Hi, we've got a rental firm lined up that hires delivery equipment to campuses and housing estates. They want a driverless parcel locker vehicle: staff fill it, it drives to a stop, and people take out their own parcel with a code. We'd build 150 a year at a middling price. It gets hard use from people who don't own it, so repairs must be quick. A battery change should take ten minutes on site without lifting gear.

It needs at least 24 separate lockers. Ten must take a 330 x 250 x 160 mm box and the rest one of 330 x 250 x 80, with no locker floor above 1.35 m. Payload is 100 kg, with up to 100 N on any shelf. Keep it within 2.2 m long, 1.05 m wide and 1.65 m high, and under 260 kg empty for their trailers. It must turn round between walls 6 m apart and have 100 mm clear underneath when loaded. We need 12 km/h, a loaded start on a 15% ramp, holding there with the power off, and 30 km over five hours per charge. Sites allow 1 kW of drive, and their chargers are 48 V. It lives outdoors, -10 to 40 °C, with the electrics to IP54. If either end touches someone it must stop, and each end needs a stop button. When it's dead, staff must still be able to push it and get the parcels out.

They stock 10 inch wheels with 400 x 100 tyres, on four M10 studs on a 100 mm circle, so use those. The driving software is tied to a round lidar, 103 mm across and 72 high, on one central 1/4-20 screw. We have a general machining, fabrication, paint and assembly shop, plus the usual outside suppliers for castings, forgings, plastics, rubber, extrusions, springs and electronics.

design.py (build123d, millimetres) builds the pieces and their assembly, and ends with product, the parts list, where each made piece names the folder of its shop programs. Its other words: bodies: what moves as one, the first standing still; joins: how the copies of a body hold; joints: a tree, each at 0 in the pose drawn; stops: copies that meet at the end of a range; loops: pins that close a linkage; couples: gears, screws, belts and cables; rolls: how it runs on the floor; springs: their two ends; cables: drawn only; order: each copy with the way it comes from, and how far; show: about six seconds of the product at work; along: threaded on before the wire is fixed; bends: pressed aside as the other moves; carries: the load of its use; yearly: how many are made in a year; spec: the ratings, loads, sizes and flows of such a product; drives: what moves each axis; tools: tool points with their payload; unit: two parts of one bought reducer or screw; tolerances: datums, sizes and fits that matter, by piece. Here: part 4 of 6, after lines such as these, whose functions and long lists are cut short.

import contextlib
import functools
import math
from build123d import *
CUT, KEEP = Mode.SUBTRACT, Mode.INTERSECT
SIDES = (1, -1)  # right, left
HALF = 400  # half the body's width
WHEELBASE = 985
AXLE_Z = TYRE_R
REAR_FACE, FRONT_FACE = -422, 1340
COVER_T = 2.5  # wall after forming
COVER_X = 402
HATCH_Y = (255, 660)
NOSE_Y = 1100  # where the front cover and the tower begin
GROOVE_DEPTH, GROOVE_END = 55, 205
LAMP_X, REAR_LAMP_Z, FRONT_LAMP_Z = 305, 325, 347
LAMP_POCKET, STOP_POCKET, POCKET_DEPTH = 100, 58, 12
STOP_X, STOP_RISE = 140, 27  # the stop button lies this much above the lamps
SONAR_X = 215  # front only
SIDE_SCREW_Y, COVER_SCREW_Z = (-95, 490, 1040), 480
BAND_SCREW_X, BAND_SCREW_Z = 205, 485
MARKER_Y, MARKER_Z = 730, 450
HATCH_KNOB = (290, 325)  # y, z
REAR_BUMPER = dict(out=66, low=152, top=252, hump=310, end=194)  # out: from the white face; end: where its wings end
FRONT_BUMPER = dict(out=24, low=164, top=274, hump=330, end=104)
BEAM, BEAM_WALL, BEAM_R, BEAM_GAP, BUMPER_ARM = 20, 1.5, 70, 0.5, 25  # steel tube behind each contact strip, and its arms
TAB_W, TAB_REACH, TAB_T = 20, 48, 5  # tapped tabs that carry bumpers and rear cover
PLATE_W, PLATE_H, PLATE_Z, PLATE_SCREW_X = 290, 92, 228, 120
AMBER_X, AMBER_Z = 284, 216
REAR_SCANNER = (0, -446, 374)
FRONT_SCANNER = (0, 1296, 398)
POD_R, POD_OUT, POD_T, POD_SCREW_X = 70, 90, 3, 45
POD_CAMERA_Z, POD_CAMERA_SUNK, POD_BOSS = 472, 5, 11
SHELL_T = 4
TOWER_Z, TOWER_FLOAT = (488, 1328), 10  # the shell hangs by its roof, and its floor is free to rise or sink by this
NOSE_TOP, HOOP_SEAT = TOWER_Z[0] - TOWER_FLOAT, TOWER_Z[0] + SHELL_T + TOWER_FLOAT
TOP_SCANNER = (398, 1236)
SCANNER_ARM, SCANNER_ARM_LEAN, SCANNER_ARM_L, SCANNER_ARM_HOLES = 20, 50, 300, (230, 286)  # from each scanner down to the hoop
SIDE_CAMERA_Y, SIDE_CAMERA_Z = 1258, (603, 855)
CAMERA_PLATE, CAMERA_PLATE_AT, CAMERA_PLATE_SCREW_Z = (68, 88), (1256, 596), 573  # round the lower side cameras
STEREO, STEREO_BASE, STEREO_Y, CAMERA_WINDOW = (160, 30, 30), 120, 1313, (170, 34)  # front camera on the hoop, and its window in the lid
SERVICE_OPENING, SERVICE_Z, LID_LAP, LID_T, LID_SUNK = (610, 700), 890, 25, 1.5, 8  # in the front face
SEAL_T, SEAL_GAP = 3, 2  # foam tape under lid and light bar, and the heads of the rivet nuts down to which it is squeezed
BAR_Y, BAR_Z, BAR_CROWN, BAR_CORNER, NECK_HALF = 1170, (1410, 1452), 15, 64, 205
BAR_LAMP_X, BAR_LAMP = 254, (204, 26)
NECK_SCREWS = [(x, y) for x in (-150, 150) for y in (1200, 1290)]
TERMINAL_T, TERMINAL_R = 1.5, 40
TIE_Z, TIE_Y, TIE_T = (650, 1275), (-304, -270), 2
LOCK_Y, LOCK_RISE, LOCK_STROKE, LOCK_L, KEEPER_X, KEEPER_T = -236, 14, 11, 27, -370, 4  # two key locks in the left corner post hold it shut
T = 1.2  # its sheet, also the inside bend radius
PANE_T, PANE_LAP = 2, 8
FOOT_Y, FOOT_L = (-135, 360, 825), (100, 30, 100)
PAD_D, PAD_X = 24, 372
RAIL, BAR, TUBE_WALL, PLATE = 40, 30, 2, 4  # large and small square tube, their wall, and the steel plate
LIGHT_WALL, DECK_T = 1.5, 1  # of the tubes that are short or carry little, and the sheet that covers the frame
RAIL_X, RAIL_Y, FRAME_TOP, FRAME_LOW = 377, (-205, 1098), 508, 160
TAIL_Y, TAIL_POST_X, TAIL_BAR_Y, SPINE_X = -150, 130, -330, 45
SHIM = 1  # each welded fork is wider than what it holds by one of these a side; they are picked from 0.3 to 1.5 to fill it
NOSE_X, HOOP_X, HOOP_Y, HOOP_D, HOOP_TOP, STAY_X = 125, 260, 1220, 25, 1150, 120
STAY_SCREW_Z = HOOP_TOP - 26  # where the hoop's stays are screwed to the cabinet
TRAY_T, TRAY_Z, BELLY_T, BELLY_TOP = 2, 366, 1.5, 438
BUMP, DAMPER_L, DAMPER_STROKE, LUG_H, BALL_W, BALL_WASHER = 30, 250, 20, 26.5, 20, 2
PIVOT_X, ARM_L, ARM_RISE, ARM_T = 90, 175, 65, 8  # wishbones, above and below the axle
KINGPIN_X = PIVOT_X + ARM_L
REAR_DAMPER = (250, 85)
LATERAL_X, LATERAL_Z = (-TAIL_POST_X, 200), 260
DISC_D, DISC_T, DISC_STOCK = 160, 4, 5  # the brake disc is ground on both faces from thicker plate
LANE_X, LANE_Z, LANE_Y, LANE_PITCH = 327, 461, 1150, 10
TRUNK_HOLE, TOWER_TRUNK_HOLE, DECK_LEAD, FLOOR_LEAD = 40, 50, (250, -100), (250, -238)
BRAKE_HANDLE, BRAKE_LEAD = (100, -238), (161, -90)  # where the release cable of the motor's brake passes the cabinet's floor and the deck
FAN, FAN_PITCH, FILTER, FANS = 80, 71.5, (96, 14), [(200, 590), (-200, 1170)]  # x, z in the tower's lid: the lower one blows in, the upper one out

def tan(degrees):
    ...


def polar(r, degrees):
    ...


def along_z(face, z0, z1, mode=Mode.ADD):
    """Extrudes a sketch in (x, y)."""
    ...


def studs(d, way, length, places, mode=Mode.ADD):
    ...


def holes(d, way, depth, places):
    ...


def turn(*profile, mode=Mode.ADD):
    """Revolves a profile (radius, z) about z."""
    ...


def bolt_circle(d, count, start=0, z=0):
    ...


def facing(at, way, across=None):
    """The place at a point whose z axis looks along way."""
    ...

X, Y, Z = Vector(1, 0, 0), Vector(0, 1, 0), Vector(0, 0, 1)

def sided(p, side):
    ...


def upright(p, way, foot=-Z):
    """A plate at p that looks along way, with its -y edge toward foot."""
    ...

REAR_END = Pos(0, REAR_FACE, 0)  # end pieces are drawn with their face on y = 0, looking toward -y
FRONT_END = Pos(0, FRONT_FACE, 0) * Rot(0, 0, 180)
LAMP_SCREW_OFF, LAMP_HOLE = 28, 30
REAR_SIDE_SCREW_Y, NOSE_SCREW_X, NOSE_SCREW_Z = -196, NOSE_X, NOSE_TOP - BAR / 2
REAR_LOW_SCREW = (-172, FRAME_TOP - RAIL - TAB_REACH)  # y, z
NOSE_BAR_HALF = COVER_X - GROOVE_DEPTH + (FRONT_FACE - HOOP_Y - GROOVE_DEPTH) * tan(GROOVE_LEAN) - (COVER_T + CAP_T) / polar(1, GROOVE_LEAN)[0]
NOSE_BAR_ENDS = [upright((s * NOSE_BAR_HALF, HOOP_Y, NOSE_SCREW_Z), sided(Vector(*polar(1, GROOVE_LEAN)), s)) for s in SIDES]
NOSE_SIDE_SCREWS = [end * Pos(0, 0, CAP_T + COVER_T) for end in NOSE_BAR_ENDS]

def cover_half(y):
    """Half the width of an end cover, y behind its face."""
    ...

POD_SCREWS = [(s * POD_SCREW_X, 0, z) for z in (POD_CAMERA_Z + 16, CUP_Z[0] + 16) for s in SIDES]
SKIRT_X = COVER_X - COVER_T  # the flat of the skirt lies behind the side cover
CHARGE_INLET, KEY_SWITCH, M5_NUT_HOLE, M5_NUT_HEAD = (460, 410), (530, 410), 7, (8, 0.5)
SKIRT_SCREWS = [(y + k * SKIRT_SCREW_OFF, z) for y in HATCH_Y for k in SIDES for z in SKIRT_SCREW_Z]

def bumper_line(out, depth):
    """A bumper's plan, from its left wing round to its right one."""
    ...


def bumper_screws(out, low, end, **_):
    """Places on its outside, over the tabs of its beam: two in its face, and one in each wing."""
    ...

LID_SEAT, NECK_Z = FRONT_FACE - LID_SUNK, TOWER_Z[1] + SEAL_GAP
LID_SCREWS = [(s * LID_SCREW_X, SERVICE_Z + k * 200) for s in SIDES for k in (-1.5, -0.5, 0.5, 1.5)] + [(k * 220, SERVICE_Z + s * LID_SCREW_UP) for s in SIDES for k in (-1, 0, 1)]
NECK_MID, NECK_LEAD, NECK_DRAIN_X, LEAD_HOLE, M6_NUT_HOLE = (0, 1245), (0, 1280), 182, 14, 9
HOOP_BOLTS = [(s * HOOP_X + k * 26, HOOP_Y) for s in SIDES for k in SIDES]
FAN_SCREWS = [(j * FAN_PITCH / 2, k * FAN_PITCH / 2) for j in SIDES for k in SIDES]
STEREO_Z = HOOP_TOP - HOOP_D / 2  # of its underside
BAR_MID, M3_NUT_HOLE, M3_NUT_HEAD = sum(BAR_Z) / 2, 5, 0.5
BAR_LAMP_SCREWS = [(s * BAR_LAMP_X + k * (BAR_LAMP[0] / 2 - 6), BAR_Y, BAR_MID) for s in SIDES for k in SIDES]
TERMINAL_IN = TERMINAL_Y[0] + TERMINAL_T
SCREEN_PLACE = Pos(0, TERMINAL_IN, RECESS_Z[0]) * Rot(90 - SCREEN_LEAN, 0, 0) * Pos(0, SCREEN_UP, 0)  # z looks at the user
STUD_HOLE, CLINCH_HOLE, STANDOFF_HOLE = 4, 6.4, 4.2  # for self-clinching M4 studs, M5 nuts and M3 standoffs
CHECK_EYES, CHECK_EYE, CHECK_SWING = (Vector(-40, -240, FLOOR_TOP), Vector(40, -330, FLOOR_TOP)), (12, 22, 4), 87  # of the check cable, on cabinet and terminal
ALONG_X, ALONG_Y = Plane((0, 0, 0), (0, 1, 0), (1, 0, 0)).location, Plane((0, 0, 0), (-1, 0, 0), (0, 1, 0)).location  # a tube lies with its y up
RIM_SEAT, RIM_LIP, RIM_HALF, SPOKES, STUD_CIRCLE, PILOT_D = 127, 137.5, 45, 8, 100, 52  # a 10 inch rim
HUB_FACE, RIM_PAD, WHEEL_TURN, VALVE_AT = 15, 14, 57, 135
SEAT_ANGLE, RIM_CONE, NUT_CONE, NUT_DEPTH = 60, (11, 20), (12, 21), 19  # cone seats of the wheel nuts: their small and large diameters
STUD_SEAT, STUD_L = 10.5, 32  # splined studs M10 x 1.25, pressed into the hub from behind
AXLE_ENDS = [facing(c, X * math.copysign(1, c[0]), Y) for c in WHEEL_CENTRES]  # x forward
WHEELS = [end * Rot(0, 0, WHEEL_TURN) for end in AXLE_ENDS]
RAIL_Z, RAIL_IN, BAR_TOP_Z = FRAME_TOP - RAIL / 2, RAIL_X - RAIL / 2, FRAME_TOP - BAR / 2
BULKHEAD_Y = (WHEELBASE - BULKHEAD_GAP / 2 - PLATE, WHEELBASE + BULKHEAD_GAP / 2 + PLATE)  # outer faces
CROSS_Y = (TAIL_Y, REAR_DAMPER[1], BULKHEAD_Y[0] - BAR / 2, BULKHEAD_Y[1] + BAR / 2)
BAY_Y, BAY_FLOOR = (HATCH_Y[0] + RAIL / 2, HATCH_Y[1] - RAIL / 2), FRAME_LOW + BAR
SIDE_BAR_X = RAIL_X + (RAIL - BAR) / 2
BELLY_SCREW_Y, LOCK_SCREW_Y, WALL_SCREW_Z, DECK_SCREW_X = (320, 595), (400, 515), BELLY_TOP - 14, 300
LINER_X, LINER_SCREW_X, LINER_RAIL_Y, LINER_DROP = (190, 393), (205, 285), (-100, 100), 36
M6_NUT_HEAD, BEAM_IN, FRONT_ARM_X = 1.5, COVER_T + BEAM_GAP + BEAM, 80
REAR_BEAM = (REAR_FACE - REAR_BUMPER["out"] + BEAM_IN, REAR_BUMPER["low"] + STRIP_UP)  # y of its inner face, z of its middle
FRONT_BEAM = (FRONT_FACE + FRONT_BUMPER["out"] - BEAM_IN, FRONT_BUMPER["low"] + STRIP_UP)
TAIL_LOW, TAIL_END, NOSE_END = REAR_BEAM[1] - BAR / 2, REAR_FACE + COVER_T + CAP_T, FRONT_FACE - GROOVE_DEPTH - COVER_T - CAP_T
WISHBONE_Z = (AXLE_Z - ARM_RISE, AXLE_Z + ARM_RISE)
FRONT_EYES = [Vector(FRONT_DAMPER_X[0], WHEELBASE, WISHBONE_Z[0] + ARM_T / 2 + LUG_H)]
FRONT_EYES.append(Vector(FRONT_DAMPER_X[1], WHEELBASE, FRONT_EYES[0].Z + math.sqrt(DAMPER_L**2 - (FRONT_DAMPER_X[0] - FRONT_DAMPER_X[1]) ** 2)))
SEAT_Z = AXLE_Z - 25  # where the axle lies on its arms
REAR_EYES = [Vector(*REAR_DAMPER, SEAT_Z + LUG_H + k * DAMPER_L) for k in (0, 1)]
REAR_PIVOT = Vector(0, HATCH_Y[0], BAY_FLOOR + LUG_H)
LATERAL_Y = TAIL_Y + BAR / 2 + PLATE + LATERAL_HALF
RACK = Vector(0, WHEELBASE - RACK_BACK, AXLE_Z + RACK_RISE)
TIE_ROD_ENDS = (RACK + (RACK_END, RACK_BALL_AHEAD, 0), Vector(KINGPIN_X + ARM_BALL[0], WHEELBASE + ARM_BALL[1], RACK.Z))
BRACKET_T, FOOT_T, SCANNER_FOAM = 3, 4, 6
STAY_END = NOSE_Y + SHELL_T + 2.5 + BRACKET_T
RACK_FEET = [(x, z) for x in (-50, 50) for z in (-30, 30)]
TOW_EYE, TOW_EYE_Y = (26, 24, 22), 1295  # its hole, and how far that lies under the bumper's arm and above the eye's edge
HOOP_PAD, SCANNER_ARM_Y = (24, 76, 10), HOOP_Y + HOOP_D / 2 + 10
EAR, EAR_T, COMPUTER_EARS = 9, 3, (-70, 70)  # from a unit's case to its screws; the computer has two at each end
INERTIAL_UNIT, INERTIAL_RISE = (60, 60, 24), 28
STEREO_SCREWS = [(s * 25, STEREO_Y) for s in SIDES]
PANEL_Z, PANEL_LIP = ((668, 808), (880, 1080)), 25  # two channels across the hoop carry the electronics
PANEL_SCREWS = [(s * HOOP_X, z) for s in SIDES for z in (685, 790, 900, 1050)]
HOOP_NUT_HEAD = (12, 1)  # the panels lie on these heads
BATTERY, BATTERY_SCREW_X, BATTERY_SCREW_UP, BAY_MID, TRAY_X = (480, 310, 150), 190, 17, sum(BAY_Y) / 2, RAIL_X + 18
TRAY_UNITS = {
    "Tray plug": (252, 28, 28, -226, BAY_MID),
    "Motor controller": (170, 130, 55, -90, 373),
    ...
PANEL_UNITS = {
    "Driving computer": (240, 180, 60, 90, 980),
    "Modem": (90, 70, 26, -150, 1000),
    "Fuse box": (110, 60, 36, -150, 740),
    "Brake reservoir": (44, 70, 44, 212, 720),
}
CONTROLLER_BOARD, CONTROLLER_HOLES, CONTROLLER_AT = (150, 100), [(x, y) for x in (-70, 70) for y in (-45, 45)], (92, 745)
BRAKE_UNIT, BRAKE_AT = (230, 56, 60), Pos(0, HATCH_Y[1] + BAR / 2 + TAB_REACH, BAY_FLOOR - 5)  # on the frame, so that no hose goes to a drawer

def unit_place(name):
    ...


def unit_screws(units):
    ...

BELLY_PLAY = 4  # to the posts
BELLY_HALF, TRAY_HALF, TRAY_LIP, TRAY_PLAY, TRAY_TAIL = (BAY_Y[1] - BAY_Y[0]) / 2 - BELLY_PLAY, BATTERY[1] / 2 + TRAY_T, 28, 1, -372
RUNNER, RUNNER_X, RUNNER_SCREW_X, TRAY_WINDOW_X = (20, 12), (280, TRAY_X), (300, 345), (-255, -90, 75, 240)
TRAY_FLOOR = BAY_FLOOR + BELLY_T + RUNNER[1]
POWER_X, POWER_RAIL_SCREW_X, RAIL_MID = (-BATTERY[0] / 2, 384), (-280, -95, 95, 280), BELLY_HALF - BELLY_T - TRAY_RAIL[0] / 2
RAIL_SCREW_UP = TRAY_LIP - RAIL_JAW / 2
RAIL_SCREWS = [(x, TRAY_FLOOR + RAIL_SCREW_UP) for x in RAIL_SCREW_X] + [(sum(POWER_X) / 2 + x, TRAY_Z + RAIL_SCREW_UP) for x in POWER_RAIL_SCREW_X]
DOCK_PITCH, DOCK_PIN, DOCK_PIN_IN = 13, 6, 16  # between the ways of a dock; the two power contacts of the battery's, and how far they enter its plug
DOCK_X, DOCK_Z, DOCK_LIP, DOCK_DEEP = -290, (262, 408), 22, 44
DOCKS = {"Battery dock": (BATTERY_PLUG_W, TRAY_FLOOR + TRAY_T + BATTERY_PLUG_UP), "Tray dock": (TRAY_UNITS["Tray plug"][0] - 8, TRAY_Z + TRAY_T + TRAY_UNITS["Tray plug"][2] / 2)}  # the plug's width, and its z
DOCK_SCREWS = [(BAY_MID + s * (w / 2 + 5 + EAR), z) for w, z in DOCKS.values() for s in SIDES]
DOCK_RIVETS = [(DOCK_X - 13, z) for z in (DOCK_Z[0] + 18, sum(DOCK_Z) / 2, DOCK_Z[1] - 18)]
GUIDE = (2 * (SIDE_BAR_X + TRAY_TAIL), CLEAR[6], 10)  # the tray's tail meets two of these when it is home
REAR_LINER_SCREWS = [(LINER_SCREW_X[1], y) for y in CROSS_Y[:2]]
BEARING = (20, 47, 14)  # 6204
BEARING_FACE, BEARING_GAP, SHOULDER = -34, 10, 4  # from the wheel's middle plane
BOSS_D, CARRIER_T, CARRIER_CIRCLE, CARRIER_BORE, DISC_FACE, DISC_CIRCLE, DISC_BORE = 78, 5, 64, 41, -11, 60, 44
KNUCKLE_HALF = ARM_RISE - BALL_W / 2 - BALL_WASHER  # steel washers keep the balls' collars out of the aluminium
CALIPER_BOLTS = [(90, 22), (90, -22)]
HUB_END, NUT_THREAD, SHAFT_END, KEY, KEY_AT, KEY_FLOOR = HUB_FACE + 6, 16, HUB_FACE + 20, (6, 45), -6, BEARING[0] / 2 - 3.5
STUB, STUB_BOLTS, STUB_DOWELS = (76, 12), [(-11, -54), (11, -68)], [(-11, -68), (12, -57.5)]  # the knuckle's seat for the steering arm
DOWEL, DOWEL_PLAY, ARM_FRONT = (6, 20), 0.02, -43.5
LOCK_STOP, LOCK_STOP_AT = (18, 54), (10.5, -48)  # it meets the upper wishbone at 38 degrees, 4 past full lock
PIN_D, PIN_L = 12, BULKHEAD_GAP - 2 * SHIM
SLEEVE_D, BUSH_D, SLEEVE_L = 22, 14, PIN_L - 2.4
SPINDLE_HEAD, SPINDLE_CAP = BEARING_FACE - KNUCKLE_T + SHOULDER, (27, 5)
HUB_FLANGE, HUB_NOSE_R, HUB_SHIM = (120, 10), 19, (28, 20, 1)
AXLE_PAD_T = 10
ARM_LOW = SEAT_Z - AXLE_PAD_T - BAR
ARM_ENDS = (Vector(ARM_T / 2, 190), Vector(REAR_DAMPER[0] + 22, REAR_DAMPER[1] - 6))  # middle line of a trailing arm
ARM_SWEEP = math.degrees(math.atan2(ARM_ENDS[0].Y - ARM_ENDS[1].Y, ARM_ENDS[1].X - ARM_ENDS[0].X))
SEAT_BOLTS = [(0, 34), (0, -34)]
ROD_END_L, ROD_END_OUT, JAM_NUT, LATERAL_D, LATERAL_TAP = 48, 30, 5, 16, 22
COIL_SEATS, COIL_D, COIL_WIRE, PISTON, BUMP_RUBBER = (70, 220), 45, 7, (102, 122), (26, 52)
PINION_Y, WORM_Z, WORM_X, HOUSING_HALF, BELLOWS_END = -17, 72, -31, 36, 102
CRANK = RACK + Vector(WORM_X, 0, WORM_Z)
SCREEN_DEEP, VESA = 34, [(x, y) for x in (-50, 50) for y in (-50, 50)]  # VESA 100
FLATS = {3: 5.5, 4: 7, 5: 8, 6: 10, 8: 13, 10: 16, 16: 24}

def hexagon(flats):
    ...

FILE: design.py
def hex_bolt(d, length):
    with BuildPart() as screw:
        turn((0, -length), (d / 2 - 0.6, -length), (d / 2, 0.6 - length), (d / 2, 0), (0, 0))
        along_z(hexagon(FLATS[d]), 0, {8: 5.3, 10: 6.4}[d])
    return screw.part


def round_screw(d, length, head, high, point=0.4):
    """A button or pan head screw; a tapping screw has a long point."""
    with BuildPart() as screw:
        turn((0, -length), (max(d / 2 - point, 0.4), -length), (d / 2, point - length), (d / 2, 0), (head / 2, 0), (head / 2, 0.4 * high), (0.28 * head, high), (0, high))
        along_z(hexagon(0.6 * d), high / 2, high, CUT)
    return screw.part


def tapping_screw(d, length):
    return round_screw(d, length, 1.9 * d, 0.8 * d, 0.8 * d)


def nut(d, high, flats=None, collar=0):
    with BuildPart() as part:
        along_z(hexagon(flats or FLATS[d]), 0, high)
        if collar:
            studs(0.93 * FLATS[d], Z, collar, [(0, 0, high)])
        holes(d, Z, high + collar, [(0, 0, 0)])
    return part.part


def make_flange_nut():
    with BuildPart() as part:
        turn((0, 0), (5, 0), (5, 0.8), (3.4, 1.6), (0, 1.6))
        along_z(hexagon(FLATS[4]), 0, 4.6)
        holes(4, Z, 4.6, [(0, 0, 0)])
    return part.part


def make_wheel_nut():
    """A closed nut, from the small end of its cone."""
    small, large = NUT_CONE[0] / 2, NUT_CONE[1] / 2
    with BuildPart() as part:
        turn((0, 0), (small, 0), (large, (large - small) / tan(SEAT_ANGLE / 2)), (large, 9.5), (8, 9.5), (8, 25, 6), (0, 25))
        along_z(hexagon(17), 9.5, 18)
        holes(10, Z, NUT_DEPTH, [(0, 0, 0)])
    return part.part


def make_wheel_stud():  # its splines are drawn as a plain press fit
    r, neck = STUD_SEAT / 2 + 0.03, HUB_FLANGE[1] - 1
    with BuildPart() as part:
        turn((0, 4), (8, 4, 1), (8, 0), (r, 0), (r, 1 - neck), (5, -neck), (5, 0.8 - STUD_L), (4.2, -STUD_L), (0, -STUD_L))
    return part.part


def blind_rivet(grip):
    with BuildPart() as rivet:
        turn((0, 1.7), (2.5, 1.4), (4.2, 0.6), (4.2, 0), (2, 0), (2, -grip), (2.9, -grip - 1.2), (2.1, -grip - 4), (0, -grip - 4))
    return rivet.part


def rivet_nut(d, hole, head, thick, length):
    with BuildPart() as part:
        turn((0.6 * d, thick), (head / 2, thick), (head / 2, 0), (hole / 2 - 0.05, 0), (hole / 2 - 0.05, -length), (d / 2, -length), (d / 2, -length / 2), (0.6 * d, -length / 2))
    return part.part


def make_clinch_nut():
    with BuildPart() as part:
        turn((2.5, -0.9), (CLINCH_HOLE / 2, -0.9), (CLINCH_HOLE / 2, 0), (4.35, 0), (4.35, 2), (2.5, 2))
    return part.part


def stud(length):
    with BuildPart() as part:
        turn((0, 0), (2, 0), (2, length - 0.4), (1.6, length), (0, length))
    return part.part


def dowel(d, length):
    with BuildPart() as part:
        turn((0, 0), (d / 2 - 0.6, 0), (d / 2, 0.6), (d / 2, length - 0.6), (d / 2 - 0.6, length), (0, length))
    return part.part


# ======== Where each copy goes, in the order of assembly ========

PLACES, BODIES, JOINS, ORDER = {}, {"frame": []}, [], []
BENCHES = [ORDER]
SIDE_NAMES = {1: "right", -1: "left"}


def way_in(way, travel):
    return {"path": [list(move) for move in way]} if isinstance(way, list) else {"from": list(way), "travel": travel}


def place(piece, places, body=None):
    """Numbers the new copies of a piece, and gives them to a body."""
    first, places = len(PLACES.setdefault(piece, [])), places if isinstance(places, list) else [places]
    names = [f"{piece}-{first + k + 1}" for k in range(len(places))]
    PLACES[piece] += places
    for name, owner in zip(names, body if isinstance(body, list) else [body] * len(names)):
        BODIES.setdefault(owner or "frame", []).append(name)
    return names


def step(names, way, travel=300, **more):
    BENCHES[-1].append({"put": list(names), **(way_in(way, travel) if BENCHES[-1] else {}), **more})
    return names


def put(piece, places, way=Z, body=None, travel=300):
    return step(place(piece, places, body), way, travel)


def turned(where, way):
    return (where * Pos(way)).position - where.position


def fix(piece, places, body=None, travel=60, sense=1, then=()):
    """Screws, nuts and the like come along their own z axis: one step for each direction. then: the rest of their way out."""
    places = places if isinstance(places, list) else [places]
    names, ways = place(piece, places, body), {}
    for name, where in zip(names, places):
        ways.setdefault(tuple(round(v, 4) for v in turned(where, Z * sense)), []).append(name)
    for way, some in ways.items():
        step(some, [Vector(way) * travel, *then] if then else way, travel)
    return names


def join(kind, these, those):
    """Pairs two lists of copies; a shorter one is gone through again."""
    JOINS.extend([these[k % len(these)], those[k % len(those)], kind] for k in range(max(len(these), len(those))))
    return these


@contextlib.contextmanager
def aside(name, way=Z, travel=600, **more):
    """What is put inside is built as a group, which then comes along way."""
    BENCHES.append([])
    yield
    steps = BENCHES.pop()
    first = not any("put" in s for s in BENCHES[-1])
    BENCHES[-1] += [{"group": name, "steps": steps}, {"put": ["@" + name], **({} if first else way_in(way, travel)), **more}]


def lugs(eye, way, foot, body=None):
    return put("Lug", [upright(eye + way * (BALL_W / 2 + SHIM) * k, way * k, foot) for k in SIDES], -foot, body, 60)


def eye_bolt(eye, way, open_side, body=None):
    """The ball goes into its fork with play; the shims are slid in beside it."""
    reach = BALL_W / 2 + SHIM + PLATE
    put("Fork shim", [facing(eye + way * BALL_W / 2 * k, way * k) for k in SIDES], open_side, body, 32)
    fix("Bolt M10x45", facing(eye + way * reach, way), body)
    fix("Lock nut M10", facing(eye - way * reach, -way), body, 15.5)


def weld_beam(piece, end, sizes, arms):
    beam = put(piece, end, turned(end, -Y))
    join("weld", arms, beam)
    join("weld", put("Cover tab", [end * where * Pos(0, 0, -COVER_T - TAB_T) for where in bumper_screws(**sizes)], travel=60), beam)


def weld_frame():
    across, lengthwise = lambda x, y, z: Pos(x, y, z) * ALONG_X, lambda x, y, z: Pos(x, y, z) * ALONG_Y
    cross = put("Cross member", [across(-RAIL_IN, y, BAR_TOP_Z) for y in CROSS_Y[:1]])
    rails = [put(f"{SIDE_NAMES[s].title()} rail", lengthwise(s * RAIL_X, RAIL_Y[0], RAIL_Z), s * X)[0] for s in SIDES]
    cross += put("Cross member", [across(-RAIL_IN, y, BAR_TOP_Z) for y in CROSS_Y[1:]])
    for name in rails:
        join("weld", cross, [name])
    for s, name in zip(SIDES, rails):
        join("weld", put("Rail sleeve", [Pos(s * PAD_X, y, FRAME_TOP - RAIL) for y in FOOT_Y]), [name])
    posts = join("weld", put("Bay post", [Pos(s * RAIL_X, y, FRAME_LOW) * Rot(0, 0, 90 - 90 * s) for y in HATCH_Y for s in SIDES], -Z), rails)
    low = put("Low cross member", [across(-RAIL_IN, y, FRAME_LOW + BAR / 2) for y in HATCH_Y], -Z)
    join("weld", posts, [low[0], low[0], low[1], low[1]])
    join("weld", posts, put("Side bar", [lengthwise(s * SIDE_BAR_X, BAY_Y[0], FRAME_LOW + BAR / 2) for s in SIDES], -Z))
    join("weld", lugs(REAR_PIVOT, X, -Z), low[:1])
    join("weld", put("Cover tab", [BRAKE_AT * Pos(s * (BRAKE_UNIT[0] / 2 + EAR), 0, -TAB_T) for s in SIDES], -Z), low[1:])
    for s in SIDES:
        join("weld", lugs(sided(REAR_EYES[1], s), Y, Z), cross[1:2])
    # tail
    posts = join("weld", put("Tail post", [Pos(s * TAIL_POST_X, TAIL_Y, TAIL_LOW) for s in SIDES], -Z), cross[:1])
    join("weld", put("Post sleeve", facing((LATERAL_X[0], TAIL_Y - BAR / 2, LATERAL_Z), Y), -Y, travel=60), posts[1:])
    join("weld", put("Lateral pad", facing((LATERAL_X[0], TAIL_Y + BAR / 2, LATERAL_Z), Y), Y), posts[1:])
    arms = join("weld", put("Rear bumper arm", [lengthwise(s * TAIL_POST_X, *REAR_BEAM) for s in SIDES], -Y), posts)
    weld_beam("Bumper beam", REAR_END, REAR_BUMPER, arms)
    join("weld", put("Cover tab", [upright((s * (RAIL_X + RAIL / 2 - TAB_T), *REAR_LOW_SCREW), s * X, Z) for s in SIDES], -Z), rails)
    arms = join("weld", put("Tail arm", [lengthwise(s * BAND_SCREW_X, TAIL_END, BAND_SCREW_Z) for s in SIDES], -Y), cross[:1])
    join("weld", put("Tube cap", [upright((s * BAND_SCREW_X, TAIL_END, BAND_SCREW_Z), -Y) for s in SIDES], -Y), arms)
    tail = put("Tail bar", across(BAR / 2 - BAND_SCREW_X, TAIL_BAR_Y, BAND_SCREW_Z))
    join("weld", arms, tail)
    join("weld", put("Rear scanner bracket", Pos(REAR_SCANNER), -Y), tail)
    # nose
    walls = join("weld", put("Bulkhead", [upright((0, y, 0), -Y) for y in (BULKHEAD_Y[0] + PLATE, BULKHEAD_Y[1])], -Z, travel=500), cross[2:])
    spines = join("weld", put("Spine", [lengthwise(s * SPINE_X, HATCH_Y[1] - BAR / 2, FRAME_LOW - BAR / 2) for s in SIDES], -Z), low[1:])
    struts = join("weld", put("Bulkhead strut", [lengthwise(s * SPINE_X, BULKHEAD_Y[0] + PLATE, FRAME_LOW - BAR / 2) for s in SIDES], -Z), walls[1:])
    join("weld", spines + struts, walls[:1])
    join("weld", put("Crank tube", facing((CRANK.X, BULKHEAD_Y[0], CRANK.Z), Y), Y, travel=500), walls)
    for s in SIDES:
        eye = sided(FRONT_EYES[1], s)
        bridge = put("Damper bridge", lengthwise(eye.X, BULKHEAD_Y[0] + PLATE, eye.Z + LUG_H + RAIL / 2), s * X, travel=150)
        join("weld", walls + lugs(eye, Y, Z), bridge)
    arms = join("weld", put("Front bumper arm", [lengthwise(s * FRONT_ARM_X, BULKHEAD_Y[1], FRONT_BEAM[1]) for s in SIDES], Y), walls[1:])
    weld_beam("Front bumper beam", FRONT_END, FRONT_BUMPER, arms)
    join("weld", put("Tow eye", upright((FRONT_ARM_X - PLATE / 2, TOW_EYE_Y, FRONT_BEAM[1] - BUMPER_ARM / 2 - TOW_EYE[1]), X), -Z), arms[:1])
    arms = join("weld", put("Nose arm", [lengthwise(s * NOSE_X, BULKHEAD_Y[1], NOSE_SCREW_Z) for s in SIDES], Y), walls[1:])
    nose = put("Nose bar", across(-NOSE_BAR_HALF, HOOP_Y, NOSE_SCREW_Z), Y)
    join("weld", fix("Tube cap", NOSE_BAR_ENDS), nose)
    join("weld", put("Nose sleeve", [Pos(*p, NOSE_TOP - BAR) for p in HOOP_BOLTS]), nose)
    stubs = put("Nose stub", [lengthwise(s * NOSE_X, HOOP_Y + BAR / 2, NOSE_SCREW_Z) for s in SIDES], Y)
    join("weld", put("Tube cap", [upright((s * NOSE_X, NOSE_END, NOSE_SCREW_Z), Y) for s in SIDES], Y), stubs)
    join("weld", arms + stubs + put("Front scanner bracket", Pos(FRONT_SCANNER) * Rot(0, 0, 180), Y), nose)
    join("crimp", fix("Rivet nut M6", [Pos(s * SIDE_BAR_X, y, BAY_FLOOR) for y in LOCK_SCREW_Y for s in SIDES]), ["Side bar-1", "Side bar-2"])
    for j, y in enumerate(HATCH_Y):
        for k, s in enumerate(SIDES):
            nuts = [facing((s * (RAIL_X + RAIL / 2), *p), s * X) for p in SKIRT_SCREWS if abs(p[0] - y) < RAIL]
            join("crimp", fix("Rivet nut M5", nuts), [f"Bay post-{2 * j + k + 1}"])


WHEEL_NAMES = ["rear right wheel", "rear left wheel", "front right wheel", "front left wheel"]


def fit_bearing(where, fixed, turning):
    out = turned(where, Z)
    return step(place("Bearing outer ring", where, fixed) + place("Bearing inner ring", where, turning), out, 120)


def fit_hub(k, fixed):
    """The carrier, the hub with its disc and studs, and the caliper on axle end k."""
    end, wheel, body, out = AXLE_ENDS[k], WHEELS[k], WHEEL_NAMES[k], turned(AXLE_ENDS[k], Z)
    fix("Hub shim", wheel * Pos(0, 0, BEARING_FACE), body, 100)
    fix("Key", wheel * facing((KEY_FLOOR, 0, KEY_AT), X, Z), body, 100)
    put("Caliper carrier", end * Pos(0, 0, BEARING_FACE), out, fixed, 120)
    fix("Screw M6x16", [end * Pos(p) for p in bolt_circle(CARRIER_CIRCLE, 4, 45, BEARING_FACE + CARRIER_T)], fixed)
    with aside(f"hub {k + 1}", out, 150):
        hub = put("Hub", wheel, body=body)
        join("press", fix("Wheel stud", [wheel * facing(p, -Z) for p in bolt_circle(STUD_CIRCLE, 4, 0, HUB_FACE - HUB_FLANGE[1])], body), hub)
        put("Brake disc", wheel * Pos(0, 0, DISC_FACE - DISC_T), -out, body, 60)
        fix("Screw M6x16", [wheel * facing(p, -Z) for p in bolt_circle(DISC_CIRCLE, 4, 45, DISC_FACE - DISC_T)], body)
    fix("Washer M16", wheel * Pos(0, 0, HUB_END), body)
    fix("Hub nut", wheel * Pos(0, 0, HUB_END + 3), body)
    put("Caliper", end, Y, fixed, 80)
    fix("Screw M8x16", [end * facing((*p, BEARING_FACE), -Z) for p in CALIPER_BOLTS], fixed, 40)


DAMPERS = {}  # name: lower eye, upper eye, and the body under it


def fit_damper(name, low, high, under, way):
    DAMPERS[name] = (low, high, under)
    where = facing(low, high - low, Y.cross(high - low))
    parts = place("Damper body", where, name) + place("Damper rod", where, name + " rod") + place("Bump rubber", where, name + " rod") + place("Damper spring", where * Pos(0, 0, COIL_SEATS[0]))
    step(parts + place("Damper ball", [Pos(low), Pos(high)], [under, None]), way, 450)


def fit_rear_axle():
    axle, middle = "rear axle", Pos(0, 0, AXLE_Z)
    with aside(axle, [(0, -45, 0), (0, 0, -450)]):
        plate = put("Pivot plate", upright(REAR_PIVOT - X * ARM_T / 2, X), body=axle)
        for s in SIDES:
            heading = Vector(*polar(1, -ARM_SWEEP))
            arm = join("weld", put("Trailing arm", facing(sided(ARM_ENDS[0] + Z * (ARM_LOW + BAR / 2), s), sided(heading, s), sided(Z.cross(heading), s)), s * X, axle), plate)
            seat = join("weld", put("Axle pad", Pos(s * REAR_DAMPER[0], 0, SEAT_Z - AXLE_PAD_T), Z, axle), arm)
            join("weld", lugs(sided(REAR_EYES[0], s), Y, -Z, axle), seat)
        where = Pos(REAR_PIVOT) * Rot(0, 0, 90)
        join("press", step(place("Joint ring", where, axle) + place("Joint ball", where), X, 60)[:1], plate)
        gears = [("Transaxle case", axle), ("Drive motor", axle), ("Motor brake", axle), ("Motor encoder", axle), ("Drive rotor", "drive rotor"), ("Countershaft", "countershaft"), ("Differential", "differential")]
        with aside("transaxle"):
            shafts = [place(f"{SIDE_NAMES[s].title()} half shaft", WHEELS[k], WHEEL_NAMES[k])[0] for k, s in enumerate(SIDES)]
            step([place(piece, middle, body)[0] for piece, body in gears] + shafts, Z)
            for k in (0, 1):
                join("press", fix("Axle seal", AXLE_ENDS[k] * facing((0, 0, BEARING_FACE - BEARING[2] - 2), -Z), axle, 120, -1), ["Transaxle case-1"])
                fit_bearing(AXLE_ENDS[k] * Pos(0, 0, BEARING_FACE - BEARING[2]), axle, WHEEL_NAMES[k])
                fit_hub(k, axle)
        seats = [Vector(s * REAR_DAMPER[0] + x, y, SEAT_Z) for s in SIDES for x, y in SEAT_BOLTS]
        fix("Screw M10x35", [Pos(p + Z * 12) for p in seats], axle)
        fix("Lock nut M10", [facing(p - Z * AXLE_PAD_T, -Z) for p in seats], axle)
    eye_bolt(REAR_PIVOT, X, Z)
    ends = [Vector(x, LATERAL_Y, LATERAL_Z) for x in LATERAL_X]
    with aside("lateral rod", -Z):
        put("Lateral rod", facing(ends[0] + X * ROD_END_OUT, X), body="lateral rod")
        for end, s, owner in zip(ends, SIDES, (None, axle)):
            where = facing(end, s * X, -s * Z)
            put("Jam nut", where * Pos(0, 0, ROD_END_OUT - JAM_NUT), -s * X, "lateral rod", 40)
            step(place("Rod end", where, "lateral rod") + place("Rod end ball", where, owner), -s * X, 60)
    put("Washer M10", [facing(end - Y * s * BALL_W / 2, -s * Y) for end, s in zip(ends, SIDES)], Z, [None, axle], 60)
    fix("Bolt M10x70", facing(ends[0] + Y * BALL_W / 2, Y), travel=72)
    fix("Lock nut M10", facing(Vector(LATERAL_X[0], TAIL_Y - BAR / 2, LATERAL_Z), -Y))
    fix("Bolt M10x40", facing(ends[1] - Y * BALL_W / 2, -Y), axle)
    for s in SIDES:
        low, high = (sided(eye, s) for eye in REAR_EYES)
        fit_damper(f"rear {SIDE_NAMES[s]} damper", low, high, axle, [(s * 33, 0, 0), (0, 80, 0), (s * 300, 0, 0)])
        eye_bolt(low, Y, -s * X, axle)
        eye_bolt(high, Y, s * X)


def fit_wishbone(s, level, z):
    body, pivot = f"{SIDE_NAMES[s]} {level} wishbone", Vector(s * PIVOT_X, WHEELBASE, z)
    with aside(body, s * X):
        sleeve = put("Pivot sleeve", facing(pivot - Y * SLEEVE_L / 2, Y), body=body)
        arm = join("weld", put(f"{level.title()} wishbone", Pos(pivot) * Rot(0, 0, 90 - 90 * s), s * X, body), sleeve)
        if level == "lower":
            join("weld", lugs(sided(FRONT_EYES[0], s), Y, -Z, body), arm)
        join("press", fix("Pivot bush", [facing(pivot + Y * j * SLEEVE_L / 2, j * Y) for j in SIDES], body), sleeve)
        where = Pos(s * KINGPIN_X, WHEELBASE, z) * Rot(90, 0, 0)
        join("press", step(place("Joint ring", where, body) + place("Joint ball", where, SIDE_NAMES[s] + " knuckle"), -Z, 60)[:1], arm)
        put("Pivot pin", facing(pivot - Y * PIN_L / 2, Y), Y, travel=150)
    put("Pivot shim", [facing(pivot + Y * j * PIN_L / 2, j * Y) for j in SIDES], s * X, travel=300)
    fix("Screw M8x16", [facing((pivot.X, y, z), j * Y) for y, j in zip(BULKHEAD_Y, (-1, 1))])


def fit_front_corner(k, s):
    side, end, wheel = SIDE_NAMES[s], AXLE_ENDS[k], WHEEL_NAMES[k]
    knuckle, upward = side + " knuckle", Rot(90, 0, 0)
    low, high = (sided(eye, s) for eye in FRONT_EYES)
    fit_wishbone(s, "upper", WISHBONE_Z[1])
    fit_damper(f"front {side} damper", low, high, f"{side} lower wishbone", (low - high).normalized())
    eye_bolt(high, Y, s * X)
    fit_wishbone(s, "lower", WISHBONE_Z[0])
    eye_bolt(low, Y, s * X, f"{side} lower wishbone")
    seat = AXLE_Z + STUB[1]
    on_arm = lambda p, z: Pos(s * (KINGPIN_X + p[0]), WHEELBASE + p[1], seat + z)
    with aside(knuckle, s * X):
        carrier = put("Knuckle", end, body=knuckle)
        fit_bearing(end * Pos(0, 0, SPINDLE_HEAD), knuckle, wheel)
        for piece, body in (("Outer spacer", knuckle), ("Inner spacer", wheel)):
            fix(piece, end * Pos(0, 0, SPINDLE_HEAD + BEARING[2]), body)
        fit_bearing(end * Pos(0, 0, BEARING_FACE - BEARING[2]), knuckle, wheel)
        fix("Spindle", WHEELS[k], wheel, 150, -1)
        fit_hub(k, knuckle)
        join("press", fix("Dowel", [on_arm(p, ARM_T - DOWEL[1]) for p in STUB_DOWELS], knuckle), carrier)
        with aside(side + " steering arm", Z, 100):
            arm = put("Steering arm", on_arm((0, 0), ARM_T / 2) * Rot(0, 90 - 90 * s, 0) * Pos(0, 0, -ARM_T / 2), body=knuckle)
            join("weld", put("Lock stop", on_arm(LOCK_STOP_AT, ARM_T) * upright((0, ARM_T / 2, 0), -Y), Z, knuckle, 60), arm)
        fix("Screw M8x25", [on_arm(p, ARM_T) for p in STUB_BOLTS], knuckle)
    put("Washer M10", [facing((s * KINGPIN_X, WHEELBASE, AXLE_Z + j * KNUCKLE_HALF), j * Z) for j in SIDES], Y, knuckle, 60)
    fix("Screw M10x40", [facing((s * KINGPIN_X, WHEELBASE, AXLE_Z + j * (ARM_RISE + BALL_W / 2)), j * Z) for j in SIDES], knuckle)
    inner, outer = (sided(p, s) for p in TIE_ROD_ENDS)
    rod = place("Tie rod", facing(inner, outer - inner, Z.cross(outer - inner)), side + " tie rod")
    step(rod + place("Tie rod ball", [Pos(inner) * upward, Pos(outer) * upward], ["rack", knuckle]), [(0, 0, 18), (0, -45, 0), (s * 400, 0, 0)])
    fix("Screw M10x30", Pos(inner + Z * BALL_W / 2), "rack")
    fix("Bolt M10x40", Pos(outer + Z * BALL_W / 2), knuckle)
    fix("Lock nut M10", facing((outer.X, outer.Y, seat), -Z), knuckle)


def fit_steering_gear():
    parts = [("Rack housing", None), ("Steering motor", None), ("Steering encoder", None), ("Rack", "rack"), ("Steering pinion", "steering pinion"), ("Steering rotor", "steering rotor")]
    boots = place("Bellows", [facing(RACK + X * s * HOUSING_HALF, s * X) for s in SIDES], "rack")
    step([place(piece, Pos(RACK), body)[0] for piece, body in parts] + boots, [(0, -30, 0), (0, 0, 450)])
    fix("Screw M8x25", [facing((x, BULKHEAD_Y[0] - 8, RACK.Z + z), -Y) for x, z in RACK_FEET], travel=100, then=[X * 500])
    fix("Lock nut M8", [facing((x, BULKHEAD_Y[0] + PLATE, RACK.Z + z), Y) for x, z in RACK_FEET], travel=30)


TRAY_TOP, PANEL = Pos(0, 0, TRAY_Z + TRAY_T), upright((0, HOOP_Y + HOOP_D / 2 + HOOP_NUT_HEAD[1], 0), Y)
PANEL_FACE = PANEL * Pos(0, 0, TRAY_T)
CONTROLLER = PANEL * Pos(*CONTROLLER_AT, 8)
BATTERY_AT = Pos(0, BAY_MID, TRAY_FLOOR + TRAY_T)
INERTIAL_SEAT = upright((0, HOOP_Y + HOOP_D / 2, HOOP_TOP + INERTIAL_RISE), Y)
ON_STEEL = {"Brake actuator": (BRAKE_UNIT, BRAKE_AT), "Inertial unit": (INERTIAL_UNIT, INERTIAL_SEAT * Pos(0, 0, TAB_T) * Rot(0, 0, 180))}


def fit_units(units, face, sheet):
    join("press", fix("Clinch nut", [face * facing((*p, -TRAY_T), -Z) for p in unit_screws(units)], travel=20), sheet)
    step([place(name, face * unit_place(name))[0] for name in units], turned(face, Z))
    fix("Lock screw M5x10", [face * Pos(*p, EAR_T) for p in unit_screws(units)])


def fit_on_steel(name, inside=()):
    (l, *_), where = ON_STEEL[name]
    step([*place(name, where), *inside], turned(where, Z), 400)
    fix("Lock screw M5x10", [where * Pos(k * (l / 2 + EAR), 0, EAR_T) for k in SIDES])


def fit_board(piece, where, screws):
    put(piece, where, turned(where, Z), travel=60)
    fix("Screw M3x6", [where * Pos(*p, 1.6) for p in screws])


def fit_power():
    with aside("belly", [(0, 0, 8), (820, 0, 0)]):
        put("Belly plate", Pos(0, 0, BAY_FLOOR))
        with aside("dock"):
            pan = put("Dock panel", Location())
            join("press", fix("Clinch nut", [facing((DOCK_X - BELLY_T, *p), -X) for p in DOCK_SCREWS], travel=30), pan)
            contacts = place("Dock contact", [facing((DOCK_X, BAY_MID + s * DOCK_PITCH / 2, DOCKS["Battery dock"][1]), X) for s in SIDES])
            step([place(name, Pos(DOCK_X, BAY_MID, z))[0] for name, (_, z) in DOCKS.items()] + contacts, X)
            fix("Lock screw M5x10", [facing((DOCK_X + EAR_T, *p), X) for p in DOCK_SCREWS])
        fix("Rivet grip 3", [facing((x, BAY_MID + s * BELLY_HALF, z), s * Y) for s in SIDES for x, z in DOCK_RIVETS])
        for piece, x, floor in (("Tray rail", 0, TRAY_FLOOR), ("Power rail", sum(POWER_X) / 2, TRAY_Z)):
            put(piece, [Pos(x, BAY_MID - s * (BELLY_HALF - BELLY_T), floor + TRAY_LIP) * Rot(0, 0, 90 - 90 * s) for s in SIDES], X, travel=820)
        fix("Tapping screw 4.2x13", [facing((x, BAY_MID + s * BELLY_HALF, z), s * Y) for s in SIDES for x, z in RAIL_SCREWS])
    fix("Tapping screw 4.2x9.5", [Pos(s * SIDE_BAR_X, y, BAY_FLOOR + BELLY_T) for s in SIDES for y in BELLY_SCREW_Y])
    walls = [facing((s * RAIL_X, y, WALL_SCREW_Z), k * Y) for s in SIDES for y, k in zip(BAY_Y, SIDES)]
    for k, s in enumerate(SIDES):
        put("Wall spacer", walls[2 * k : 2 * k + 2], s * X, travel=60)
    fix("Tapping screw 4.2x13", [where * Pos(0, 0, BELLY_PLAY + BELLY_T) for where in walls])
    with aside("battery", X, 820):
        put("Battery tray", Pos(0, 0, TRAY_FLOOR))
        put("Battery", BATTERY_AT)
        fix("Button screw M6x12", [facing((k * BATTERY_SCREW_X, BAY_MID + s * TRAY_HALF, TRAY_FLOOR + BATTERY_SCREW_UP), s * Y) for s in SIDES for k in SIDES])
    put("Tray runner", [Pos(0, y, BAY_FLOOR + BELLY_T) for y in LOCK_SCREW_Y], X, travel=150)
    fix("Tapping screw 4.2x13", [facing((x, y, BAY_FLOOR), -Z) for x in RUNNER_SCREW_X for y in LOCK_SCREW_Y])
    guides = [Pos(-SIDE_BAR_X, y, BAY_FLOOR + BELLY_T) for y in LOCK_SCREW_Y]
    fix("Tray guide", guides)
    fix("Button screw M6x25", [where * Pos(0, 0, GUIDE[2]) for where in guides])
    fix("Button screw M6x30", [Pos(SIDE_BAR_X, y, TRAY_FLOOR + TRAY_T) for y in LOCK_SCREW_Y])
    for s in SIDES:
        hangers = [Pos(s * DECK_SCREW_X, y, FRAME_TOP - BAR) * Rot(0, 0, 90 - 90 * s) for y in CROSS_Y]
        fix("Cable hanger", hangers, travel=30, sense=-1, then=[X * s * 200])
        fix("Tapping screw 4.2x9.5", [where * facing((0, 0, -2), -Z) for where in hangers], travel=50, then=[X * s * 200])
        spacers = [Pos(s * x, y, FRAME_TOP - BAR - LINER_DROP) for x in LINER_SCREW_X for y in CROSS_Y[2:]]
        put("Liner spacer", spacers, [(0, 0, -40), (s * 300, 0, 0)])
        put("Arch liner", Pos(0, WHEELBASE, FRAME_TOP - BAR - LINER_DROP - T) * Rot(0, 0, 90 - 90 * s), s * X)
        fix("Tapping screw 4.2x45", [where * facing((0, 0, -T), -Z) for where in spacers], travel=50, then=[X * s * 300])
    put("Deck", Pos(0, 0, FRAME_TOP))
    fix("Deck grommet", Pos(*DECK_LEAD, FRAME_TOP + DECK_T))
    fix("Cable grommet", Pos(*BRAKE_LEAD, FRAME_TOP + DECK_T))
    fix("Tapping screw 4.2x9.5", [Pos(s * DECK_SCREW_X, y, FRAME_TOP + DECK_T) for s in SIDES for y in CROSS_Y])


def fit_power_tray():
    """It slides in under the finished cabinet, as it does in service."""
    with aside("power tray", X, 700):
        fit_units(TRAY_UNITS, TRAY_TOP, put("Power tray", Pos(0, 0, TRAY_Z)))
    fix("Tapping screw 4.2x19", [facing((POWER_X[1] + TRAY_T, BAY_MID + s * RAIL_MID, TRAY_Z + RAIL_SCREW_UP), X) for s in SIDES])


def fit_rear_liners():
    crown = FRAME_TOP - BAR - LINER_DROP
    for s, piece in zip(SIDES, ("Rear liner", "Left rear liner")):
        inner, outer = [Pos(s * x, y, crown) for x, y in REAR_LINER_SCREWS], [Pos(s * RAIL_X, y, crown) for y in LINER_RAIL_Y]
        step(place("Liner spacer", inner) + place("Rail spacer", outer), [(0, 0, -40), (s * 300, 0, 0)])
        put(piece, Pos(0, 0, crown - T), [(0, 0, -36), (s * 300, 0, 0)])
        for screw, spacers in (("Tapping screw 4.2x45", inner), ("Tapping screw 4.2x38", outer)):
            fix(screw, [where * facing((0, 0, -T), -Z) for where in spacers], travel=50, then=[X * s * 300])


def through_panel(piece, places, wall, nut="Panel nut M16", room=45, then=(), body=None):
    fix(piece, places, body)
    fix(nut, [where * facing((0, 0, -wall), -Z) for where in places], body, room, then=then)


TOP_SCANNERS = [Pos(s * TOP_SCANNER[0], TOP_SCANNER[1], TOWER_Z[1]) * Rot(0, 0, 90 - 90 * s) for s in SIDES]
TOWER_CAMERAS = [facing((s * (HALF + plate), SIDE_CAMERA_Y, z), s * X) for s in SIDES for z, plate in zip(SIDE_CAMERA_Z, (T, 0))]
LID_FACE = upright((0, LID_SEAT + SEAL_GAP, 0), Y)
LID_FANS = [LID_FACE * Pos(-x, z) for x, z in FANS]
BAR_LAMPS = [upright((s * BAR_LAMP_X, BAR_Y - M3_NUT_HEAD, BAR_MID), -Y) for s in SIDES]


def fit_scanner(where, plate, from_above=False):
    put("Scanner", where, Z if from_above else [(0, 0, 5), turned(where, X) * 200])
    fix("Scanner screw", where * facing((0, 0, -plate), -Z), travel=30)


def scanner_arm_place(s):
    down = sided(Vector(*polar(-1, SCANNER_ARM_LEAN)), s)
    return facing((s * TOP_SCANNER[0], SCANNER_ARM_Y + SCANNER_ARM / 2, TOWER_Z[1]), (down.X, 0, down.Y), (-s * down.Y, 0, s * down.X))

def fit_tower():
    floor, arms = TOWER_Z[0] + SHELL_T, [scanner_arm_place(s) for s in SIDES]
    on_arm = lambda arm, z, y: facing((arm * Pos(0, 0, z)).position + Y * y, Y, turned(arm, X))
    with aside("tower", Z):
        tower = put("Tower", Location())
        for k, s in enumerate(SIDES):
            put("Camera plate", facing((s * (HALF + T / 2), SIDE_CAMERA_Y, SIDE_CAMERA_Z[0]), X, Y) * Pos(0, 0, -T / 2), s * X)
            fix("Tapping screw 2.9x9.5", facing((s * (HALF + T), SIDE_CAMERA_Y, CAMERA_PLATE_SCREW_Z), s * X))
            for where, wall in zip(TOWER_CAMERAS[2 * k :], (SHELL_T + T, SHELL_T)):
                through_panel("Camera", [where], wall, room=110, then=[Y * 300])
        fix("Tower grommet", [Pos(s * LANE_X, LANE_Y, floor) for s in SIDES], sense=-1)
        fix("Sleeve grommet", [Pos(*p, floor) for p in HOOP_BOLTS], sense=-1)
        fix("Stay grommet", [facing((s * STAY_X, NOSE_Y, STAY_SCREW_Z), -Y) for s in SIDES])
        join("crimp", fix("Shell nut", [upright((x, LID_SEAT, z), Y) for x, z in LID_SCREWS]), tower)
        with aside("hoop", [(0, 0, 47), (0, 300, 0)]):
            hoop = put("Hoop", Pos(0, HOOP_Y, 0))
            join("weld", put("Hoop foot", [Pos(s * HOOP_X, HOOP_Y, HOOP_SEAT) for s in SIDES], -Z), hoop)
            stays = join("weld", put("Hoop stay", [Pos(s * STAY_X, STAY_END, HOOP_TOP) * ALONG_Y for s in SIDES], -Y), hoop)
            join("weld", put("Stay flange", [upright((s * STAY_X, STAY_END, HOOP_TOP), -Y) for s in SIDES], -Y), stays)
            join("weld", put("Hoop pad", [on_arm(arm, sum(SCANNER_ARM_HOLES) / 2, -SCANNER_ARM / 2 - HOOP_PAD[2]) for arm in arms], Y), hoop)
            shelf = join("weld", put("Camera shelf", Pos(0, STEREO_Y, STEREO_Z - BRACKET_T), -Z), hoop)
            join("weld", put("Inertial seat", INERTIAL_SEAT, Y), hoop + shelf)
            join("crimp", fix("Hoop nut", [facing((x, HOOP_Y + HOOP_D / 2, z), Y) for x, z in PANEL_SCREWS]), hoop)
    fix("Screw M8x70", [Pos(*p, HOOP_SEAT + PLATE) for p in HOOP_BOLTS], travel=115, then=[Y * 300])
    fix("Lock nut M8", [facing((*p, NOSE_TOP - BAR), -Z) for p in HOOP_BOLTS])
    for k, (where, arm) in enumerate(zip(TOP_SCANNERS, arms)):
        with aside(f"top scanner {k + 1}", [Z * 12, turned(arm, -Z) * 400]):
            foot = put("Scanner foot", where)
            join("weld", put("Scanner arm", arm, -Z), foot)
            fit_scanner(where * Pos(0, 0, FOOT_T), FOOT_T, from_above=True)
            join("glue", put("Scanner gasket", where * Pos(0, 0, (FOOT_T - SCANNER_FOAM) / 2), [Z * -12, turned(arm, Z) * 400]), [f"Scanner-{k + 3}"])
        put(("Roof bearer", "Left roof bearer")[k], Location(), [(0, 5, 0), (0, 0, -110), (120 * k - 60, 0, 0), (0, 300, 0)])
        fix("Button screw M6x30", [on_arm(arm, z, SCANNER_ARM / 2 + TRAY_T) for z in SCANNER_ARM_HOLES], travel=150)
    put("Neck gasket", Pos(*NECK_MID, TOWER_Z[1]))
    with aside("light bar"):
        shell = put("Light bar", Location())
        join("crimp", fix("Shell nut", [facing((*p, NECK_Z), -Z) for p in NECK_SCREWS]), shell)
        fix("Lead grommet", facing((*NECK_LEAD, NECK_Z), -Z))
        join("crimp", fix("Rivet nut M3", [facing(p, -Y) for p in BAR_LAMP_SCREWS]), shell)
        fix("Bar lamp", BAR_LAMPS)
        fix("Screw M3x12", [facing((x, y - M3_NUT_HEAD - 2.5, z), -Y) for x, y, z in BAR_LAMP_SCREWS])
    for piece, under in (("Wide washer", SHELL_T), ("Button screw M6x25", SHELL_T + T)):
        fix(piece, [facing((x, y, TOWER_Z[1] - under - TRAY_T * (y > HOOP_Y)), -Z) for x, y in NECK_SCREWS], travel=140, then=[Y * 300])
    for piece, (low, high) in zip(("Lower panel", "Tower panel"), PANEL_Z):
        with aside(piece.lower(), Y, 300):
            sheet = put(piece, PANEL)
            if low < CONTROLLER_AT[1] < high:
                join("press", fix("Standoff", [CONTROLLER * Pos(*p, -8) for p in CONTROLLER_HOLES], sense=-1), sheet)
            fit_units({name: size for name, size in PANEL_UNITS.items() if low < size[4] < high}, PANEL_FACE, sheet)
    fix("Lock screw M5x16", [PANEL_FACE * Pos(*p) for p in PANEL_SCREWS])
    fit_board("Controller board", CONTROLLER, CONTROLLER_HOLES)
    fit_on_steel("Inertial unit")
    put("Stereo camera", Pos(0, STEREO_Y, STEREO_Z), Y)
    fix("Screw M4x8", [facing((*p, STEREO_Z - BRACKET_T), -Z) for p in STEREO_SCREWS], travel=30, then=[Y * 100])


def shut_tower():
    fix("Screw M5x50", [facing((s * STAY_X, STAY_END, STAY_SCREW_Z), Y) for s in SIDES], travel=320)
    with aside("tower lid", Y, 100):
        lid = put("Tower lid", LID_FACE * Pos(0, SERVICE_Z))
        join("glue", fix("Lid gasket", LID_FACE * facing((0, SERVICE_Z, 0), -Z, X)), lid)
        join("glue", put("Camera window", LID_FACE * Pos(0, STEREO_Z + STEREO[2] / 2, -PANE_T), -Y), lid)
        put("Fan", [where * Pos(0, 0, -25) for where in LID_FANS], -Y)
        fix("Air filter", [where * Pos(0, 0, LID_T) for where in LID_FANS])
        fix("Screw M4x40", [where * Pos(*p, LID_T + 3) for where in LID_FANS for p in FAN_SCREWS])
        fix("Lock nut M4", [where * facing((*p, -25), -Z) for where in LID_FANS for p in FAN_SCREWS])
    for piece, out in (("Wide washer", LID_T), ("Button screw M6x20", LID_T + T)):
        fix(piece, [LID_FACE * Pos(x, z, out) for x, z in LID_SCREWS])


def on_face(end, x, y, z):
    return end * upright((x, y, z), -Y)


LAMPS = {end: [on_face(where, s * LAMP_X, POCKET_DEPTH, z) for s in SIDES] for end, where, z in (("rear", REAR_END, REAR_LAMP_Z), ("front", FRONT_END, FRONT_LAMP_Z))}
STOPS = {"rear": on_face(REAR_END, STOP_X, POCKET_DEPTH, REAR_LAMP_Z + STOP_RISE), "front": on_face(FRONT_END, STOP_X, POCKET_DEPTH, FRONT_LAMP_Z + STOP_RISE)}
SONARS = [on_face(FRONT_END, s * SONAR_X, 0, FRONT_LAMP_Z + STOP_RISE) for s in SIDES]
POD_CAMERA = on_face(REAR_END, 0, POD_CAMERA_SUNK - POD_OUT, POD_CAMERA_Z)
INLET, KEY_PLACE = (facing((-SKIRT_X, *p), -X) for p in (CHARGE_INLET, KEY_SWITCH))


def fit_lamps(end, piece):
    step(place(piece, LAMPS[end]) + place(piece + " ring", LAMPS[end]), turned(LAMPS[end][0], Z))
    fix("Tapping screw 2.9x9.5", [where * facing((k * LAMP_SCREW_OFF, 0, -COVER_T), -Z) for where in LAMPS[end] for k in SIDES])
    through_panel("Stop button", [STOPS[end]], COVER_T, "Panel nut M22")


def fit_bumper(end, where, sizes):
    out, line = turned(where, -Y), bumper_line(sizes["out"], 100)
    with aside(end + " bumper", out):
        shell = put(f"{end.title()} bumper", where)
        carrier = join("glue", put(f"{end.title()} edge carrier", where, out), shell)
        join("glue", put(f"{end.title()} contact strip", where, out), carrier)
        if end == "rear":
            a, b = Vector(*line[3][:2], AMBER_Z), Vector(*line[4][:2], AMBER_Z)
            at, way = a + (b - a) * ((AMBER_X - a.X) / (b.X - a.X)), (b - a).cross(Z).normalized()
            join("glue", fix("Reflector", [where * upright(sided(at, s), sided(way, s)) for s in SIDES]), shell)
    screws = [where * screw for screw in bumper_screws(**sizes)]
    if end == "rear":
        fix("Number plate", on_face(where, 0, -sizes["out"], PLATE_Z))
        fix("Button screw M5x12", [screws.pop(0) * Pos(0, 0, T) for _ in SIDES])
    fix("Black screw M5x16", screws)


def fit_covers():
    step([place(piece, Location())[0] for piece in ("Rear skirt", "Front skirt")], X)
    with aside("battery hatch", X):
        put("Battery hatch", Location())
        fix("Hatch knob", facing((SKIRT_X, *HATCH_KNOB), X))
        fix("Tapping screw 4.2x9.5", facing((SKIRT_X - COVER_T, *HATCH_KNOB), -X))
    with aside("left skirt", -X):
        put("Left skirt", Location())
        through_panel("Charge inlet", [INLET], COVER_T)
        through_panel("Key switch", [KEY_PLACE], COVER_T)
    fix("Black screw M5x16", [facing((s * SKIRT_X, y, z), s * X) for s in SIDES for y, z in SKIRT_SCREWS])
    fix("Hatch spacer", facing((RAIL_X + RAIL / 2, SIDE_SCREW_Y[1], COVER_SCREW_Z), X))
    for s in SIDES:
        cover = put(f"{SIDE_NAMES[s].title()} side cover", Location(), s * X)
        fix("Tapping screw 4.2x13", [facing((s * COVER_X, y, COVER_SCREW_Z), s * X) for y in SIDE_SCREW_Y])
        join("glue", fix("Side marker", upright((s * COVER_X, MARKER_Y, MARKER_Z + 4), s * X)), cover)
    fix("Spacer washer", [facing((s * (RAIL_X + RAIL / 2), REAR_SIDE_SCREW_Y, COVER_SCREW_Z), s * X) for s in SIDES])
    fix("Hatch spacer", [facing((s * (RAIL_X + RAIL / 2), *REAR_LOW_SCREW), s * X) for s in SIDES])
    with aside("rear cover", -Y):
        put("Rear cover", REAR_END)
        fit_lamps("rear", "Tail lamp")
        with aside("pod hood", -Y):
            put("Pod hood", REAR_END)
            through_panel("Camera", [POD_CAMERA], POD_BOSS - POD_CAMERA_SUNK)
        put("Pod cup", REAR_END, -Y)
        fix("Tapping screw 2.9x9.5", [REAR_END * facing((x, COVER_T, z), Y) for x, _, z in POD_SCREWS])
    fix("Tapping screw 4.2x13", [facing((s * cover_half(REAR_SIDE_SCREW_Y - REAR_FACE), REAR_SIDE_SCREW_Y, COVER_SCREW_Z), s * X) for s in SIDES])
    fix("Button screw M5x12", [on_face(REAR_END, s * BAND_SCREW_X, 0, BAND_SCREW_Z) for s in SIDES])
    fix("Button screw M5x12", [facing((s * cover_half(REAR_LOW_SCREW[0] - REAR_FACE + 5), *REAR_LOW_SCREW), s * X) for s in SIDES])
    with aside("front cover", Y):
        cover = put("Front cover", FRONT_END)
        fit_lamps("front", "Headlamp")
        join("glue", fix("Sonar", SONARS), cover)
    fix("Button screw M5x12", [on_face(FRONT_END, s * NOSE_SCREW_X, GROOVE_DEPTH, NOSE_SCREW_Z) for s in SIDES] + NOSE_SIDE_SCREWS)
    fit_bumper("rear", REAR_END, REAR_BUMPER)
    fit_bumper("front", FRONT_END, FRONT_BUMPER)
    fix("Crank plug", on_face(FRONT_END, -CRANK.X, -FRONT_BUMPER["out"], CRANK.Z))


SCREEN_BACK = SCREEN_PLACE * Pos(0, 0, -TERMINAL_T - SEAL_GAP)
LOCKER_COMPUTER = SCREEN_BACK * facing((0, 0, -SCREEN_DEEP), -Z, X)
inside_terminal = lambda x, z: upright((x, TERMINAL_IN, z), -Y)


LOCKS = [facing((-HALF, LOCK_Y, z + LOCK_RISE), -X) for z in TIE_Z]


def fit_check_eye(at, sheet, body=None):
    fix("Check eye", Pos(at), body, 30)
    fix("Button screw M5x16", Pos(at + Z * CHECK_EYE[2]), body, 20)
    fix("Lock nut M5", facing(at - Z * sheet, -Z), body, 20)
